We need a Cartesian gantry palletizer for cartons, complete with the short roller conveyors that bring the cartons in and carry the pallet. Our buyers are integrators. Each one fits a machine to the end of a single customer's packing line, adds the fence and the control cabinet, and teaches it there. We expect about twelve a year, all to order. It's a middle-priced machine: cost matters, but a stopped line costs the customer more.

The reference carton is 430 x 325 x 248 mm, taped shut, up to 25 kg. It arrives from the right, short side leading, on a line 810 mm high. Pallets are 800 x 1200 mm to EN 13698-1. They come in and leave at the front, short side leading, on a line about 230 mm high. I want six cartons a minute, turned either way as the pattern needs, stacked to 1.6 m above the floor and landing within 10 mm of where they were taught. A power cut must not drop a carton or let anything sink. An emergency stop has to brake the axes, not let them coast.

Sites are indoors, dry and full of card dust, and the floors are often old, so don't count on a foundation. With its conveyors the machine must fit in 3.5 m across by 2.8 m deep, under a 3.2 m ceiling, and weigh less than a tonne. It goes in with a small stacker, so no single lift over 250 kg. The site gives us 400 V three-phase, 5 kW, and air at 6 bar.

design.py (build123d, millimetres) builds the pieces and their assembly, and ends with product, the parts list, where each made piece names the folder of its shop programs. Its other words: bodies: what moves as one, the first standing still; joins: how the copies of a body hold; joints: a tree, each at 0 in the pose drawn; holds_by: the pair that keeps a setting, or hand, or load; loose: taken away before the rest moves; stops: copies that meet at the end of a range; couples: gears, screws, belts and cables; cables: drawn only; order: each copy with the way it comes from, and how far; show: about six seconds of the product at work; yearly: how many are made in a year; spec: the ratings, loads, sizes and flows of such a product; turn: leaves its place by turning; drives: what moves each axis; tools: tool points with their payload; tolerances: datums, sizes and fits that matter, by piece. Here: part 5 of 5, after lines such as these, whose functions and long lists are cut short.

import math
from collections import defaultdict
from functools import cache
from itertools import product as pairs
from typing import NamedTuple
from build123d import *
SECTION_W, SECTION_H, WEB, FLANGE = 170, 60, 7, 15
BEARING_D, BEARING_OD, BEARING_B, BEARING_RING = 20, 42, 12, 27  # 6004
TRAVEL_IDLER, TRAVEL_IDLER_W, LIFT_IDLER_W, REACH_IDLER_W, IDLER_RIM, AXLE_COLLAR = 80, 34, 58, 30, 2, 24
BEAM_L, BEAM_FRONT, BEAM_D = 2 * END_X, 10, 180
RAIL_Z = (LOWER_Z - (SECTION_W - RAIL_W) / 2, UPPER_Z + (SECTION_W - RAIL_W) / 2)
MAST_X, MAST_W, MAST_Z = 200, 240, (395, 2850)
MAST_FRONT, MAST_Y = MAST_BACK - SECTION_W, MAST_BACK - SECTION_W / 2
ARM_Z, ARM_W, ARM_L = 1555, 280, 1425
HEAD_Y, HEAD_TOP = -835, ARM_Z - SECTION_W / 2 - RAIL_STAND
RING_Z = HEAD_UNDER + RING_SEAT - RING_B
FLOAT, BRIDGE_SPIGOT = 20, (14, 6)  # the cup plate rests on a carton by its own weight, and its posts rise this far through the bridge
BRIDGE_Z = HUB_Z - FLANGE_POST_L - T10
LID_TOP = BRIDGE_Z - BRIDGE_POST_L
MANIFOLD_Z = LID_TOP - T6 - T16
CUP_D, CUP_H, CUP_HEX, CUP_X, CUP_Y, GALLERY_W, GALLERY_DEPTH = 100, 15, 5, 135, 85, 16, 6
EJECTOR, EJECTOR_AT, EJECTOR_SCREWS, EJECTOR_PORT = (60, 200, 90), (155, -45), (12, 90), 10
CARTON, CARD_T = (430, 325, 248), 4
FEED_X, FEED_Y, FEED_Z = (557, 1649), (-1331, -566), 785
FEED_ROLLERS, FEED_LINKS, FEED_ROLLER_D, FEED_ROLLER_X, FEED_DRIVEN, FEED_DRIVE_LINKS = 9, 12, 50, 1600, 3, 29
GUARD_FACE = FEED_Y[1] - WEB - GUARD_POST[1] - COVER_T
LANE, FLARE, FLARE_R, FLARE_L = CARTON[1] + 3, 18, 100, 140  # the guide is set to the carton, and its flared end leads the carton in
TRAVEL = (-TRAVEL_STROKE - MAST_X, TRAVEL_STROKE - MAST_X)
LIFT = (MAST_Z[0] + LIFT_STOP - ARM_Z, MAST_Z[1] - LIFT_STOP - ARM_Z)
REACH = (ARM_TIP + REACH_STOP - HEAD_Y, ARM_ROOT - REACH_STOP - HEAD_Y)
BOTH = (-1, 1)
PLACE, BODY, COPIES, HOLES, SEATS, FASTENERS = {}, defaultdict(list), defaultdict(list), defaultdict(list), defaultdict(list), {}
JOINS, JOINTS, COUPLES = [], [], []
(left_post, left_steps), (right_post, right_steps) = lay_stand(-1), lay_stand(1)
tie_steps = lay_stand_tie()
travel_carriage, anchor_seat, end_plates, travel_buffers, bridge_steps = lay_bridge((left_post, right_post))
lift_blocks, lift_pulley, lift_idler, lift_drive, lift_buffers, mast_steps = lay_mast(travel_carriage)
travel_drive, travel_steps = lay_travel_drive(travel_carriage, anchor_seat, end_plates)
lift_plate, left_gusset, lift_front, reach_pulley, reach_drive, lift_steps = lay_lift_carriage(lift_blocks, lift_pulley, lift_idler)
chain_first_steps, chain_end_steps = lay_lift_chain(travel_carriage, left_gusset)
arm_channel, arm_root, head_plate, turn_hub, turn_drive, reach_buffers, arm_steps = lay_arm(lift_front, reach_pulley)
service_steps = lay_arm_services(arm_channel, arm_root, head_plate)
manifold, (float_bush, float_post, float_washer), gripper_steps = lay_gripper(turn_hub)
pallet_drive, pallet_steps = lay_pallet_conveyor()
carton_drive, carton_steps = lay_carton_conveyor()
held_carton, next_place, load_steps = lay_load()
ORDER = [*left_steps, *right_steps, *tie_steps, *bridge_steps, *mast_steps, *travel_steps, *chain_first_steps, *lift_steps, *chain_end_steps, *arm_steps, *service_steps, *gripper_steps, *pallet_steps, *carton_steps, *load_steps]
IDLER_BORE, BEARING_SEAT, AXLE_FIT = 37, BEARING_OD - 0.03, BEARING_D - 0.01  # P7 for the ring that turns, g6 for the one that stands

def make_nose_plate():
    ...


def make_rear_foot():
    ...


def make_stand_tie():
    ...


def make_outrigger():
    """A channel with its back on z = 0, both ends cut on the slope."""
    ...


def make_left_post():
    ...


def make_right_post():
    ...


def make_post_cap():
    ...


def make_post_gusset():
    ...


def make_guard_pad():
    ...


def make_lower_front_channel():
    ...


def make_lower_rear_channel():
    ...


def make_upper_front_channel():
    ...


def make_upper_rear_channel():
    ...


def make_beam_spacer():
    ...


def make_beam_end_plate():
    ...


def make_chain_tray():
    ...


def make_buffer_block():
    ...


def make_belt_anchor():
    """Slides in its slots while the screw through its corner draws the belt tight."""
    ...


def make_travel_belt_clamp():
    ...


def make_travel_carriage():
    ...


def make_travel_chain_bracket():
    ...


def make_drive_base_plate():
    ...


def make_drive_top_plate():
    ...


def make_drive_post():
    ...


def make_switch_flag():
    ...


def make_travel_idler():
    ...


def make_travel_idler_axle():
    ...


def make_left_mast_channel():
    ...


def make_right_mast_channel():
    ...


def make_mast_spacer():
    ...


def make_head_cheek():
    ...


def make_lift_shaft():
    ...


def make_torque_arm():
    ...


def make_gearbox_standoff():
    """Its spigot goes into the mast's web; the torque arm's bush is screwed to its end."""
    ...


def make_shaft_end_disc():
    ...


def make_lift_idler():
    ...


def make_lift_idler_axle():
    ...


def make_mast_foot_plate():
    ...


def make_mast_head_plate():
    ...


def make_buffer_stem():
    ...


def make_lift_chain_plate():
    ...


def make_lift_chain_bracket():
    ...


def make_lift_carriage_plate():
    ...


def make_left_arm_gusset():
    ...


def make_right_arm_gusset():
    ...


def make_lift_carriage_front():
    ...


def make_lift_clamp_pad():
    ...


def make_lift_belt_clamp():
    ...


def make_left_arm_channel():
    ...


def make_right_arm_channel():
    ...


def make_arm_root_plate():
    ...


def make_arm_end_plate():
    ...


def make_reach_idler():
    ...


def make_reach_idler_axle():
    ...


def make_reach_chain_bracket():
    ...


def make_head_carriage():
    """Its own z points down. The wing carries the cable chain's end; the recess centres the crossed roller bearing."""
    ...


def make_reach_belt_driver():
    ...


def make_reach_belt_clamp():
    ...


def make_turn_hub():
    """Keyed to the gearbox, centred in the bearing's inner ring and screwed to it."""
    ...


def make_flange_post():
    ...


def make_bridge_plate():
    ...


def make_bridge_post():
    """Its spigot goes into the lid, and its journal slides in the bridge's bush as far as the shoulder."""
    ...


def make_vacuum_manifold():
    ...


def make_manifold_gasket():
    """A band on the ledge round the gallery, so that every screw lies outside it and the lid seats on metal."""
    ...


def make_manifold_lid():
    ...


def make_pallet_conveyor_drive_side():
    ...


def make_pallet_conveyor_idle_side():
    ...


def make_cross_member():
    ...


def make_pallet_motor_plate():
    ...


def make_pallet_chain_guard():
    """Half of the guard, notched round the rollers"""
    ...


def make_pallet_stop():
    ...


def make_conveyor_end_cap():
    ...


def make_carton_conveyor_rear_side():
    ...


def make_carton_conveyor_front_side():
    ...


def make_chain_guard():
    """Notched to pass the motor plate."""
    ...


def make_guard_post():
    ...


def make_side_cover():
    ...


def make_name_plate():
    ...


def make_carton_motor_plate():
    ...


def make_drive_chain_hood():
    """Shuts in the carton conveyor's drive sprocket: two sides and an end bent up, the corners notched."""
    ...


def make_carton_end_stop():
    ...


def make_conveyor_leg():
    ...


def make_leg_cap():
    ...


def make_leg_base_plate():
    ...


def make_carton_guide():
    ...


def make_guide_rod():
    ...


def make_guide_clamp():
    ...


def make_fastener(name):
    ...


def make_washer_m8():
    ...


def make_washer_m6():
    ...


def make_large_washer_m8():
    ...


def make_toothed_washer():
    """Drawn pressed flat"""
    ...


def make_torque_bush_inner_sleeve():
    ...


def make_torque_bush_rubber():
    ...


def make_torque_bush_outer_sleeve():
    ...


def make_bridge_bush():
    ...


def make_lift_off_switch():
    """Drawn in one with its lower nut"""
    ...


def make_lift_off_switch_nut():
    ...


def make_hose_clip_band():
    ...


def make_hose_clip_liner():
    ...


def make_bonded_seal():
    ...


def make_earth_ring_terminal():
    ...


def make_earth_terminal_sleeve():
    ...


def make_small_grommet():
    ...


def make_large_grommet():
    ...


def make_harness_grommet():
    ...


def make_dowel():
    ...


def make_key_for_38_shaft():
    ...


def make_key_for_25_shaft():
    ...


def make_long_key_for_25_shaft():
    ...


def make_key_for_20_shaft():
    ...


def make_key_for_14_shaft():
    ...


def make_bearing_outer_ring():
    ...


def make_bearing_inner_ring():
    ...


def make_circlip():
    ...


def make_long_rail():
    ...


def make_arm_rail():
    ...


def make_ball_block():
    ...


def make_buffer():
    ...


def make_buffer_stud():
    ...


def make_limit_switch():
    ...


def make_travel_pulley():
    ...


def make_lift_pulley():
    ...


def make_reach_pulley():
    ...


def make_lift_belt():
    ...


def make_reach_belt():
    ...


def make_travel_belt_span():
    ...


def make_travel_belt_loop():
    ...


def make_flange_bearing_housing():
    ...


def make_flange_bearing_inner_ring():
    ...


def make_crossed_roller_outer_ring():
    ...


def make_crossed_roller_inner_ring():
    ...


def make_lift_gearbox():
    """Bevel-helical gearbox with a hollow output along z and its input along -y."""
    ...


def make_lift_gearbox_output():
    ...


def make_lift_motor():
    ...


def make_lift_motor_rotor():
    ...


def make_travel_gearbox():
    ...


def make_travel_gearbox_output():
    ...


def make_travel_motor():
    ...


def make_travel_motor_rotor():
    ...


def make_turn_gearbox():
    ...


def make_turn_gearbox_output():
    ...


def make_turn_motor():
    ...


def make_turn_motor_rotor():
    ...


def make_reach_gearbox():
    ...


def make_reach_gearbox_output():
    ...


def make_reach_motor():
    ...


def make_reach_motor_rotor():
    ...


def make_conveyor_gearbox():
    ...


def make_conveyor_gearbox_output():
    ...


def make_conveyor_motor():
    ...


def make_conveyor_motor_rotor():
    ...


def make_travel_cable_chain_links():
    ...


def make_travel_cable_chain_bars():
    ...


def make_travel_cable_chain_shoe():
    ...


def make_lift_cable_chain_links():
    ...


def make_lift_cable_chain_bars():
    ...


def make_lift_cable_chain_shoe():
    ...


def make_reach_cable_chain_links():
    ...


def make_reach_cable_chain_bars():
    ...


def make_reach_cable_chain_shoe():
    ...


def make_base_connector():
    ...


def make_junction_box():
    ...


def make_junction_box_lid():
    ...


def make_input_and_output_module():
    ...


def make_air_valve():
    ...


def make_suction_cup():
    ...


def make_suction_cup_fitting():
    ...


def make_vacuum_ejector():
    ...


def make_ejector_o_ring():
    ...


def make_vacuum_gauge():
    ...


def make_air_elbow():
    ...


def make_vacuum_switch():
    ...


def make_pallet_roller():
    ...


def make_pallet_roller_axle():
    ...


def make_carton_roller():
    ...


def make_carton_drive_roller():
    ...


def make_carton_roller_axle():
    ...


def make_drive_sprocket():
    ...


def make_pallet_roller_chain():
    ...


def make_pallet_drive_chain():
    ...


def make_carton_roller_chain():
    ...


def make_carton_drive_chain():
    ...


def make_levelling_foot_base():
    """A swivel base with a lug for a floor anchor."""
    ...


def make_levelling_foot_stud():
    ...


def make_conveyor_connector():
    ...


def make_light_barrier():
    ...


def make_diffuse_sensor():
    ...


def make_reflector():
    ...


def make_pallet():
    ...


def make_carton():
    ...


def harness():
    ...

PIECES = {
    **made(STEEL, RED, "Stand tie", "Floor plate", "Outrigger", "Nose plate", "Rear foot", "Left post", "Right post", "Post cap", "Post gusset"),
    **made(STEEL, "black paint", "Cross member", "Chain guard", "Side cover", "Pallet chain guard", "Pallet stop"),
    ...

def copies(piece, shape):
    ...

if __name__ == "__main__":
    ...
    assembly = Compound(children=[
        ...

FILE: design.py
        *copies("Outrigger", make_outrigger()),  # Outrigger
        *copies("Nose plate", make_nose_plate()),  # Nose plate
        *copies("Rear foot", make_rear_foot()),  # Rear foot
        *copies("Left post", make_left_post()),  # Left post
        *copies("Post cap", make_post_cap()),  # Post cap
        *copies("Post gusset", make_post_gusset()),  # Post gusset
        *copies("Toothed washer", make_toothed_washer()),  # Toothed washer
        *copies("Earth ring terminal", make_earth_ring_terminal()),  # Earth ring terminal
        *copies("Earth terminal sleeve", make_earth_terminal_sleeve()),  # Earth terminal sleeve
        *copies("Large grommet", make_large_grommet()),  # Large grommet
        *copies("Right post", make_right_post()),  # Right post
        *copies("Guard pad", make_guard_pad()),  # Guard pad
        *copies("Stand tie", make_stand_tie()),  # Stand tie
        *copies("Lower front channel", make_lower_front_channel()),  # Lower front channel
        *copies("Lower rear channel", make_lower_rear_channel()),  # Lower rear channel
        *copies("Beam spacer", make_beam_spacer()),  # Beam spacer
        *copies("Long rail", make_long_rail()),  # Long rail
        *copies("Ball block", make_ball_block()),  # Ball block
        *copies("Upper front channel", make_upper_front_channel()),  # Upper front channel
        *copies("Upper rear channel", make_upper_rear_channel()),  # Upper rear channel
        *copies("Limit switch", make_limit_switch()),  # Limit switch
        *copies("Chain tray", make_chain_tray()),  # Chain tray
        *copies("Travel cable chain links", make_travel_cable_chain_links()),  # Travel cable chain links
        *copies("Travel cable chain bars", make_travel_cable_chain_bars()),  # Travel cable chain bars
        *copies("Travel cable chain shoe", make_travel_cable_chain_shoe()),  # Travel cable chain shoe
        *copies("Base connector", make_base_connector()),  # Base connector
        *copies("Beam end plate", make_beam_end_plate()),  # Beam end plate
        *copies("Dowel", make_dowel()),  # Dowel
        *copies("Buffer block", make_buffer_block()),  # Buffer block
        *copies("Buffer", make_buffer()),  # Buffer
        *copies("Buffer stud", make_buffer_stud()),  # Buffer stud
        *copies("Harness grommet", make_harness_grommet()),  # Harness grommet
        *copies("Travel carriage", make_travel_carriage()),  # Travel carriage
        *copies("Travel chain bracket", make_travel_chain_bracket()),  # Travel chain bracket
        *copies("Left mast channel", make_left_mast_channel()),  # Left mast channel

        *copies("Right mast channel", make_right_mast_channel()),  # Right mast channel
        *copies("Mast spacer", make_mast_spacer()),  # Mast spacer
        *copies("Lift shaft", make_lift_shaft()),  # Lift shaft
        *copies("Lift pulley", make_lift_pulley()),  # Lift pulley
        *copies("Head cheek", make_head_cheek()),  # Head cheek
        *copies("Flange bearing housing", make_flange_bearing_housing()),  # Flange bearing housing
        *copies("Flange bearing inner ring", make_flange_bearing_inner_ring()),  # Flange bearing inner ring
        *copies("Lift motor", make_lift_motor()),  # Lift motor
        *copies("Lift motor rotor", make_lift_motor_rotor()),  # Lift motor rotor
        *copies("Lift gearbox", make_lift_gearbox()),  # Lift gearbox
        *copies("Lift gearbox output", make_lift_gearbox_output()),  # Lift gearbox output
        *copies("Torque arm", make_torque_arm()),  # Torque arm
        *copies("Torque bush outer sleeve", make_torque_bush_outer_sleeve()),  # Torque bush outer sleeve
        *copies("Torque bush rubber", make_torque_bush_rubber()),  # Torque bush rubber
        *copies("Torque bush inner sleeve", make_torque_bush_inner_sleeve()),  # Torque bush inner sleeve
        *copies("Long key for 25 shaft", make_long_key_for_25_shaft()),  # Long key for 25 shaft
        *copies("Gearbox standoff", make_gearbox_standoff()),  # Gearbox standoff
        *copies("Shaft end disc", make_shaft_end_disc()),  # Shaft end disc
        *copies("Small grommet", make_small_grommet()),  # Small grommet
        *copies("Key for 38 shaft", make_key_for_38_shaft()),  # Key for 38 shaft
        *copies("Lift idler", make_lift_idler()),  # Lift idler
        *copies("Lift idler axle", make_lift_idler_axle()),  # Lift idler axle
        *copies("Bearing outer ring", make_bearing_outer_ring()),  # Bearing outer ring
        *copies("Bearing inner ring", make_bearing_inner_ring()),  # Bearing inner ring
        *copies("Circlip", make_circlip()),  # Circlip
        *copies("Mast foot plate", make_mast_foot_plate()),  # Mast foot plate
        *copies("Buffer stem", make_buffer_stem()),  # Buffer stem
        *copies("Mast head plate", make_mast_head_plate()),  # Mast head plate
        *copies("Drive base plate", make_drive_base_plate()),  # Drive base plate
        *copies("Drive top plate", make_drive_top_plate()),  # Drive top plate
        *copies("Travel motor", make_travel_motor()),  # Travel motor
        *copies("Travel motor rotor", make_travel_motor_rotor()),  # Travel motor rotor
        *copies("Travel gearbox", make_travel_gearbox()),  # Travel gearbox
        *copies("Travel gearbox output", make_travel_gearbox_output()),  # Travel gearbox output
        *copies("Travel pulley", make_travel_pulley()),  # Travel pulley
        *copies("Switch flag", make_switch_flag()),  # Switch flag
        *copies("Drive post", make_drive_post()),  # Drive post
        *copies("Travel belt span", make_travel_belt_span()),  # Travel belt span
        *copies("Travel belt loop", make_travel_belt_loop()),  # Travel belt loop
        *copies("Travel idler", make_travel_idler()),  # Travel idler
        *copies("Travel idler axle", make_travel_idler_axle()),  # Travel idler axle
        *copies("Key for 25 shaft", make_key_for_25_shaft()),  # Key for 25 shaft
        *copies("Belt anchor", make_belt_anchor()),  # Belt anchor
        *copies("Washer M8", make_washer_m8()),  # Washer M8
        *copies("Travel belt clamp", make_travel_belt_clamp()),  # Travel belt clamp
        *copies("Lift carriage plate", make_lift_carriage_plate()),  # Lift carriage plate
        *copies("Left arm gusset", make_left_arm_gusset()),  # Left arm gusset
        *copies("Right arm gusset", make_right_arm_gusset()),  # Right arm gusset
        *copies("Lift carriage front", make_lift_carriage_front()),  # Lift carriage front
        *copies("Reach motor", make_reach_motor()),  # Reach motor
        *copies("Reach motor rotor", make_reach_motor_rotor()),  # Reach motor rotor
        *copies("Reach gearbox", make_reach_gearbox()),  # Reach gearbox
        *copies("Reach gearbox output", make_reach_gearbox_output()),  # Reach gearbox output
        *copies("Reach pulley", make_reach_pulley()),  # Reach pulley
        *copies("Key for 20 shaft", make_key_for_20_shaft()),  # Key for 20 shaft
        *copies("Lift clamp pad", make_lift_clamp_pad()),  # Lift clamp pad
        *copies("Lift belt clamp", make_lift_belt_clamp()),  # Lift belt clamp
        *copies("Lift belt", make_lift_belt()),  # Lift belt
        *copies("Lift cable chain links", make_lift_cable_chain_links()),  # Lift cable chain links
        *copies("Lift cable chain bars", make_lift_cable_chain_bars()),  # Lift cable chain bars
        *copies("Lift cable chain shoe", make_lift_cable_chain_shoe()),  # Lift cable chain shoe
        *copies("Lift chain plate", make_lift_chain_plate()),  # Lift chain plate
        *copies("Lift chain bracket", make_lift_chain_bracket()),  # Lift chain bracket
        *copies("Left arm channel", make_left_arm_channel()),  # Left arm channel
        *copies("Right arm channel", make_right_arm_channel()),  # Right arm channel
        *copies("Arm root plate", make_arm_root_plate()),  # Arm root plate
        *copies("Arm end plate", make_arm_end_plate()),  # Arm end plate
        *copies("Arm rail", make_arm_rail()),  # Arm rail
        *copies("Head carriage", make_head_carriage()),  # Head carriage
        *copies("Turn motor", make_turn_motor()),  # Turn motor
        *copies("Turn motor rotor", make_turn_motor_rotor()),  # Turn motor rotor
        *copies("Turn gearbox", make_turn_gearbox()),  # Turn gearbox
        *copies("Turn gearbox output", make_turn_gearbox_output()),  # Turn gearbox output
        *copies("Crossed roller outer ring", make_crossed_roller_outer_ring()),  # Crossed roller outer ring
        *copies("Crossed roller inner ring", make_crossed_roller_inner_ring()),  # Crossed roller inner ring
        *copies("Turn hub", make_turn_hub()),  # Turn hub
        *copies("Reach belt driver", make_reach_belt_driver()),  # Reach belt driver
        *copies("Reach belt clamp", make_reach_belt_clamp()),  # Reach belt clamp
        *copies("Key for 14 shaft", make_key_for_14_shaft()),  # Key for 14 shaft
        *copies("Reach idler", make_reach_idler()),  # Reach idler
        *copies("Reach idler axle", make_reach_idler_axle()),  # Reach idler axle
        *copies("Reach belt", make_reach_belt()),  # Reach belt
        *copies("Reach cable chain links", make_reach_cable_chain_links()),  # Reach cable chain links
        *copies("Reach cable chain bars", make_reach_cable_chain_bars()),  # Reach cable chain bars
        *copies("Reach cable chain shoe", make_reach_cable_chain_shoe()),  # Reach cable chain shoe
        *copies("Reach chain bracket", make_reach_chain_bracket()),  # Reach chain bracket
        *copies("Air valve", make_air_valve()),  # Air valve
        *copies("Junction box", make_junction_box()),  # Junction box
        *copies("Junction box lid", make_junction_box_lid()),  # Junction box lid
        *copies("Input and output module", make_input_and_output_module()),  # Input and output module
        *copies("Bonded seal", make_bonded_seal()),  # Bonded seal
        *copies("Bridge plate", make_bridge_plate()),  # Bridge plate
        *copies("Vacuum manifold", make_vacuum_manifold()),  # Vacuum manifold
        *copies("Manifold gasket", make_manifold_gasket()),  # Manifold gasket
        *copies("Manifold lid", make_manifold_lid()),  # Manifold lid
        *copies("Suction cup", make_suction_cup()),  # Suction cup
        *copies("Suction cup fitting", make_suction_cup_fitting()),  # Suction cup fitting
        *copies("Vacuum ejector", make_vacuum_ejector()),  # Vacuum ejector
        *copies("Vacuum switch", make_vacuum_switch()),  # Vacuum switch
        *copies("Vacuum gauge", make_vacuum_gauge()),  # Vacuum gauge
        *copies("Air elbow", make_air_elbow()),  # Air elbow
        *copies("Ejector O-ring", make_ejector_o_ring()),  # Ejector O-ring
        *copies("Hose clip band", make_hose_clip_band()),  # Hose clip band
        *copies("Hose clip liner", make_hose_clip_liner()),  # Hose clip liner
        *copies("Bridge bush", make_bridge_bush()),  # Bridge bush
        *copies("Bridge post", make_bridge_post()),  # Bridge post
        *copies("Large washer M8", make_large_washer_m8()),  # Large washer M8
        *copies("Lift-off switch", make_lift_off_switch()),  # Lift-off switch
        *copies("Lift-off switch nut", make_lift_off_switch_nut()),  # Lift-off switch nut
        *copies("Flange post", make_flange_post()),  # Flange post
        *copies("Pallet conveyor drive side", make_pallet_conveyor_drive_side()),  # Pallet conveyor drive side
        *copies("Pallet conveyor idle side", make_pallet_conveyor_idle_side()),  # Pallet conveyor idle side
        *copies("Pallet roller", make_pallet_roller()),  # Pallet roller
        *copies("Pallet roller axle", make_pallet_roller_axle()),  # Pallet roller axle
        *copies("Pallet motor plate", make_pallet_motor_plate()),  # Pallet motor plate
        *copies("Conveyor motor", make_conveyor_motor()),  # Conveyor motor
        *copies("Conveyor motor rotor", make_conveyor_motor_rotor()),  # Conveyor motor rotor
        *copies("Conveyor gearbox", make_conveyor_gearbox()),  # Conveyor gearbox
        *copies("Conveyor gearbox output", make_conveyor_gearbox_output()),  # Conveyor gearbox output
        *copies("Drive sprocket", make_drive_sprocket()),  # Drive sprocket
        *copies("Pallet roller chain", make_pallet_roller_chain()),  # Pallet roller chain
        *copies("Pallet drive chain", make_pallet_drive_chain()),  # Pallet drive chain
        *copies("Pallet chain guard", make_pallet_chain_guard()),  # Pallet chain guard
        *copies("Pallet stop", make_pallet_stop()),  # Pallet stop
        *copies("Washer M6", make_washer_m6()),  # Washer M6
        *copies("Conveyor end cap", make_conveyor_end_cap()),  # Conveyor end cap
        *copies("Conveyor connector", make_conveyor_connector()),  # Conveyor connector
        *copies("Diffuse sensor", make_diffuse_sensor()),  # Diffuse sensor
        *copies("Cross member", make_cross_member()),  # Cross member
        *copies("Levelling foot base", make_levelling_foot_base()),  # Levelling foot base
        *copies("Levelling foot stud", make_levelling_foot_stud()),  # Levelling foot stud
        *copies("Carton conveyor rear side", make_carton_conveyor_rear_side()),  # Carton conveyor rear side
        *copies("Carton conveyor front side", make_carton_conveyor_front_side()),  # Carton conveyor front side
        *copies("Chain guard", make_chain_guard()),  # Chain guard
        *copies("Side cover", make_side_cover()),  # Side cover
        *copies("Carton roller", make_carton_roller()),  # Carton roller
        *copies("Carton roller axle", make_carton_roller_axle()),  # Carton roller axle
        *copies("Carton drive roller", make_carton_drive_roller()),  # Carton drive roller
        *copies("Guard post", make_guard_post()),  # Guard post
        *copies("Carton motor plate", make_carton_motor_plate()),  # Carton motor plate
        *copies("Carton roller chain", make_carton_roller_chain()),  # Carton roller chain
        *copies("Carton drive chain", make_carton_drive_chain()),  # Carton drive chain
        *copies("Name plate", make_name_plate()),  # Name plate
        *copies("Carton end stop", make_carton_end_stop()),  # Carton end stop
        *copies("Leg base plate", make_leg_base_plate()),  # Leg base plate
        *copies("Conveyor leg", make_conveyor_leg()),  # Conveyor leg
        *copies("Leg cap", make_leg_cap()),  # Leg cap
        *copies("Carton guide", make_carton_guide()),  # Carton guide
        *copies("Guide clamp", make_guide_clamp()),  # Guide clamp
        *copies("Guide rod", make_guide_rod()),  # Guide rod
        *copies("Light barrier", make_light_barrier()),  # Light barrier
        *copies("Reflector", make_reflector()),  # Reflector
        *copies("Drive chain hood", make_drive_chain_hood()),  # Drive chain hood
        *copies("Pallet", make_pallet()),  # Pallet
        *copies("Carton", make_carton()),  # Carton
        *copies("Button screw M5x10, thread lock", make_fastener("Button screw M5x10, thread lock")),  # Button screw M5x10, thread lock
        *copies("Button screw M5x12, thread lock", make_fastener("Button screw M5x12, thread lock")),  # Button screw M5x12, thread lock
        *copies("Button screw M5x16", make_fastener("Button screw M5x16")),  # Button screw M5x16
        *copies("Button screw M8x16, thread lock", make_fastener("Button screw M8x16, thread lock")),  # Button screw M8x16, thread lock
        *copies("Button screw M8x25, thread lock", make_fastener("Button screw M8x25, thread lock")),  # Button screw M8x25, thread lock
        *copies("Button screw M8x30, thread lock", make_fastener("Button screw M8x30, thread lock")),  # Button screw M8x30, thread lock
        *copies("Cap screw M4x10, thread lock", make_fastener("Cap screw M4x10, thread lock")),  # Cap screw M4x10, thread lock
        *copies("Cap screw M4x12", make_fastener("Cap screw M4x12")),  # Cap screw M4x12
        *copies("Cap screw M4x16", make_fastener("Cap screw M4x16")),  # Cap screw M4x16
        *copies("Cap screw M4x20", make_fastener("Cap screw M4x20")),  # Cap screw M4x20
        *copies("Cap screw M4x35", make_fastener("Cap screw M4x35")),  # Cap screw M4x35
        *copies("Cap screw M4x45", make_fastener("Cap screw M4x45")),  # Cap screw M4x45
        *copies("Cap screw M4x45, thread lock", make_fastener("Cap screw M4x45, thread lock")),  # Cap screw M4x45, thread lock
        *copies("Cap screw M4x50", make_fastener("Cap screw M4x50")),  # Cap screw M4x50
        *copies("Cap screw M5x12, thread lock", make_fastener("Cap screw M5x12, thread lock")),  # Cap screw M5x12, thread lock
        *copies("Cap screw M5x16", make_fastener("Cap screw M5x16")),  # Cap screw M5x16
        *copies("Cap screw M5x30", make_fastener("Cap screw M5x30")),  # Cap screw M5x30
        *copies("Cap screw M5x100, thread lock", make_fastener("Cap screw M5x100, thread lock")),  # Cap screw M5x100, thread lock
        *copies("Cap screw M6x12, thread lock", make_fastener("Cap screw M6x12, thread lock")),  # Cap screw M6x12, thread lock
        *copies("Cap screw M6x16", make_fastener("Cap screw M6x16")),  # Cap screw M6x16
        *copies("Cap screw M6x16, thread lock", make_fastener("Cap screw M6x16, thread lock")),  # Cap screw M6x16, thread lock
        *copies("Cap screw M6x20", make_fastener("Cap screw M6x20")),  # Cap screw M6x20
        *copies("Cap screw M6x25", make_fastener("Cap screw M6x25")),  # Cap screw M6x25
        *copies("Cap screw M6x50", make_fastener("Cap screw M6x50")),  # Cap screw M6x50
        *copies("Cap screw M8x20", make_fastener("Cap screw M8x20")),  # Cap screw M8x20
        *copies("Cap screw M8x20, thread lock", make_fastener("Cap screw M8x20, thread lock")),  # Cap screw M8x20, thread lock
        *copies("Cap screw M8x25", make_fastener("Cap screw M8x25")),  # Cap screw M8x25
        *copies("Cap screw M8x25, thread lock", make_fastener("Cap screw M8x25, thread lock")),  # Cap screw M8x25, thread lock
        *copies("Cap screw M8x30", make_fastener("Cap screw M8x30")),  # Cap screw M8x30
        *copies("Cap screw M8x30, thread lock", make_fastener("Cap screw M8x30, thread lock")),  # Cap screw M8x30, thread lock
        *copies("Cap screw M8x35", make_fastener("Cap screw M8x35")),  # Cap screw M8x35
        *copies("Cap screw M8x50", make_fastener("Cap screw M8x50")),  # Cap screw M8x50
        *copies("Cap screw M8x60", make_fastener("Cap screw M8x60")),  # Cap screw M8x60
        *copies("Cap screw M8x65, thread lock", make_fastener("Cap screw M8x65, thread lock")),  # Cap screw M8x65, thread lock
        *copies("Cap screw M8x70", make_fastener("Cap screw M8x70")),  # Cap screw M8x70
        *copies("Cap screw M8x100", make_fastener("Cap screw M8x100")),  # Cap screw M8x100
        *copies("Cap screw M10x35", make_fastener("Cap screw M10x35")),  # Cap screw M10x35
        *copies("Hexagon screw M6x16", make_fastener("Hexagon screw M6x16")),  # Hexagon screw M6x16
        *copies("Hexagon screw M8x20, thread lock", make_fastener("Hexagon screw M8x20, thread lock")),  # Hexagon screw M8x20, thread lock
        *copies("Hexagon screw M8x25, thread lock", make_fastener("Hexagon screw M8x25, thread lock")),  # Hexagon screw M8x25, thread lock
        *copies("Hexagon screw M8x80", make_fastener("Hexagon screw M8x80")),  # Hexagon screw M8x80
        *copies("Hexagon screw M8x120", make_fastener("Hexagon screw M8x120")),  # Hexagon screw M8x120
        *copies("Hexagon screw M10x30, thread lock", make_fastener("Hexagon screw M10x30, thread lock")),  # Hexagon screw M10x30, thread lock
        *copies("Hexagon screw M10x35", make_fastener("Hexagon screw M10x35")),  # Hexagon screw M10x35
        *copies("Hexagon screw M12x80", make_fastener("Hexagon screw M12x80")),  # Hexagon screw M12x80
        *copies("Nut M5", make_fastener("Nut M5")),  # Nut M5
        *copies("Nut M8", make_fastener("Nut M8")),  # Nut M8
        *copies("Nut M12", make_fastener("Nut M12")),  # Nut M12
        *copies("Nut M16", make_fastener("Nut M16")),  # Nut M16
        *copies("Set screw M6x6, thread lock", make_fastener("Set screw M6x6, thread lock")),  # Set screw M6x6, thread lock
        *copies("Set screw M6x8, thread lock", make_fastener("Set screw M6x8, thread lock")),  # Set screw M6x8, thread lock
        *copies("Set screw M6x10", make_fastener("Set screw M6x10")),  # Set screw M6x10
        *copies("Set screw M6x10, thread lock", make_fastener("Set screw M6x10, thread lock")),  # Set screw M6x10, thread lock
        *copies("Set screw M6x25, thread lock", make_fastener("Set screw M6x25, thread lock")),  # Set screw M6x25, thread lock
        *copies("Set screw M16x70", make_fastener("Set screw M16x70")),  # Set screw M16x70
    ])

PICK = {"travel": FEED_X[0] + CARTON[0] / 2 + 1 - MAST_X, "reach": GUARD_FACE - LANE / 2 - HEAD_Y}
PICK_LIFT, PLACE_LIFT = (z + 1 - PLACE[held_carton].position.Z for z in (FEED_Z + FEED_ROLLER_D / 2, next_place.Z))
CLEAR_LIFT, SET_DOWN, RELEASE, PAYLOAD = 560, 13, 330, 25

product = {
    "name": "Cartesian gantry box palletizer robot",
    "yearly": 12,
    "pieces": PIECES,
    "bodies": dict(BODY),
    "joins": JOINS,
    "joints": [
        {"name": "travel", "type": "slide", "on": "frame", "moves": "mast", "at": [MAST_X, BEAM_FRONT, sum(RAIL_Z) / 2], "axis": [1, 0, 0], "range": list(TRAVEL)},
        {"name": "lift", "type": "slide", "on": "mast", "moves": "arm", "at": [MAST_X, MAST_FRONT, ARM_Z], "axis": [0, 0, 1], "range": list(LIFT)},
        {"name": "reach", "type": "slide", "on": "arm", "moves": "head", "at": [MAST_X, HEAD_Y, ARM_Z - SECTION_W / 2], "axis": [0, 1, 0], "range": list(REACH)},
        {"name": "turn", "type": "hinge", "on": "head", "moves": "gripper", "at": [MAST_X, HEAD_Y, RING_Z], "axis": [0, 0, 1], "range": [-180, 180]},
        {"name": "float", "type": "slide", "on": "gripper", "moves": "cup plate", "at": [MAST_X, HEAD_Y, BRIDGE_Z], "axis": [0, 0, 1], "range": [0, FLOAT], "holds_by": "load"},
        *JOINTS,
        {"name": "release", "type": "slide", "on": "cup plate", "moves": "carton", "at": [MAST_X, HEAD_Y, MANIFOLD_Z - CUP_H], "axis": [0, 0, -1], "range": [0, RELEASE], "loose": True},
        {"name": "pallet out", "type": "slide", "on": "frame", "moves": "load", "at": list(PLACE["Pallet-1"].position), "axis": [0, -1, 0], "range": [0, 1500], "loose": True},
    ],
    "couples": COUPLES,
    "stops": [{"joint": joint, "at": end, "between": [rubber, plate]} for joint, ends, rubbers, plate in
              (("travel", TRAVEL, travel_buffers, travel_carriage), ("lift", LIFT, lift_buffers, lift_plate), ("reach", REACH, reach_buffers, head_plate)) for end, rubber in zip(ends, rubbers)]
             + [{"joint": "float", "at": 0, "between": [float_washer, float_bush]}, {"joint": "float", "at": FLOAT, "between": [float_post, float_bush]}],
    "drives": [
        {"joint": "travel", "by": travel_drive[2:], "rated": 890, "peak": 2600, "speed": 1500, "brake": True},
        {"joint": "lift", "by": lift_drive[2:], "rated": 1570, "peak": 3500, "speed": 1200, "brake": True},
        {"joint": "reach", "by": reach_drive[2:], "rated": 510, "peak": 1400, "speed": 1200, "brake": True},
        {"joint": "turn", "by": turn_drive[2:], "rated": 25, "peak": 50, "speed": 350},
        *({"joint": joint, "by": drive[2:], "rated": 19, "peak": 38, "speed": 400} for joint, drive in (("pallet feed", pallet_drive), ("carton feed", carton_drive))),
    ],
    "tools": [{"on": manifold, "at": [MAST_X, HEAD_Y, MANIFOLD_Z], "payload_kg": PAYLOAD}],
    # The cabinet and the cell's fence stand apart; the harness plugs into the base connector.
    # 400 V three-phase, behind the cabinet's isolator and 16 A breaker, feeds four servo drives, which share a braking resistor, and two motor starters.
    # Stop buttons and the fence's door switch lie in a two-channel circuit of stop category 1: the drives brake to rest, travel within 130 mm, and after 0.3 s their torque
    # is taken off, the starters drop and the three spring brakes close. The door stays locked until then, and until the vacuum switch shows the cups empty; a spring shuts its lock and only power opens it from outside, while a handle inside always opens it and keeps the drives off. Without power the brakes alone stop travel, lift and reach, and drive 4 shorts its motor.
    # In work no axis passes 5 m/s2, which asks 125 N of the cups' friction. Lift and travel never run together.
    # Earth: green and yellow wires bond each post and the bridge to the base connector, and the channels' screws bear on masked, bare seats. Each motor cable's earth core bonds its motor and the link or conveyor that carries it.
    # 24 V, fused at 5 A, from the cabinet's supply, feeds brakes, encoders, switches, module and valve. Air comes at 6 bar.
    # Travel motor, encoder and brake: drive 1, 12 A peak, with a 24 V 1 A brake output, 12 mm hybrid cable through the travel chain.
    # Lift motor, encoder and brake: drive 2, 16 A peak, with a 24 V 1 A brake output, 12 mm hybrid cable through the travel chain.
    # Reach motor, encoder and brake: drive 3, 6 A peak, with a 24 V 0.5 A brake output, 9 and 6 mm cables through the travel and lift chains.
    # Turn motor and encoder: drive 4, 4 A peak, 8 mm hybrid cable through all three chains.
    # Travel and lift limit switches: in series by pairs, 4 mm cables to inputs of drives 1 and 2. An axis that trips a limit switch at over 0.2 m/s is stopped at peak torque, short of its buffer.
    # Module on the arm: 7 mm bus and 24 V cable. It reads the reach limit switches and, by one 5 mm cable, the vacuum switch and the lift-off switch, which ends the lift's way down; it drives the air valve.
    # Air: 10 mm hose to the valve, and from it through the reach chain and the free loop under the head to the ejector.
    # Conveyor motors: starters 1 and 2, 0.6 A each, 9 mm cables from the connector under each conveyor, which also takes the optical sensors' 4 mm cables to the PLC.
    "cables": harness(),
    "order": ORDER,
    "show": [
        {"move": PICK, "seconds": 1},
        {"move": {"lift": PICK_LIFT}, "seconds": 0.5},
        {"move": {"lift": CLEAR_LIFT, "carton feed": -360}, "seconds": 1.1},
        {"move": {"travel": next_place.X - MAST_X, "reach": next_place.Y - HEAD_Y, "turn": -90}, "seconds": 1.3},
        {"move": {"lift": PLACE_LIFT}, "seconds": 1.2},
        {"move": {"lift": PLACE_LIFT - SET_DOWN, "float": SET_DOWN}, "seconds": 0.2},
        {"move": {"lift": PLACE_LIFT + RELEASE, "float": 0, "release": RELEASE}, "seconds": 0.8},
    ],
    "spec": {"grams": 850000, "volts": 400, "watts": 5000,
             "flows": [{"of": "air", "bar": 0.6, "bore": 5, "in": [MAST_X - CUP_X, HEAD_Y + CUP_Y, MANIFOLD_Z], "out": [MAST_X + CUP_X, HEAD_Y + EJECTOR_AT[1], LID_TOP + 10]}]},  # vacuum, from the farthest cup
    "tolerances": {
        **{piece: {"features": [{"at": [0, 0, s * (width - BEARING_B) / 2], "d": BEARING_SEAT, "size": "JS7"} for s in BOTH]}
           for piece, width in (("Travel idler", TRAVEL_IDLER_W), ("Lift idler", LIFT_IDLER_W), ("Reach idler", REACH_IDLER_W))},
        "together": [["Travel carriage", "Left mast channel"], ["Travel carriage", "Right mast channel"], ["Lift carriage front", "Arm root plate"],
                     *(["Beam end plate", f"{beam} {side} channel"] for beam, side in pairs(("Lower", "Upper"), ("front", "rear")))]},
}
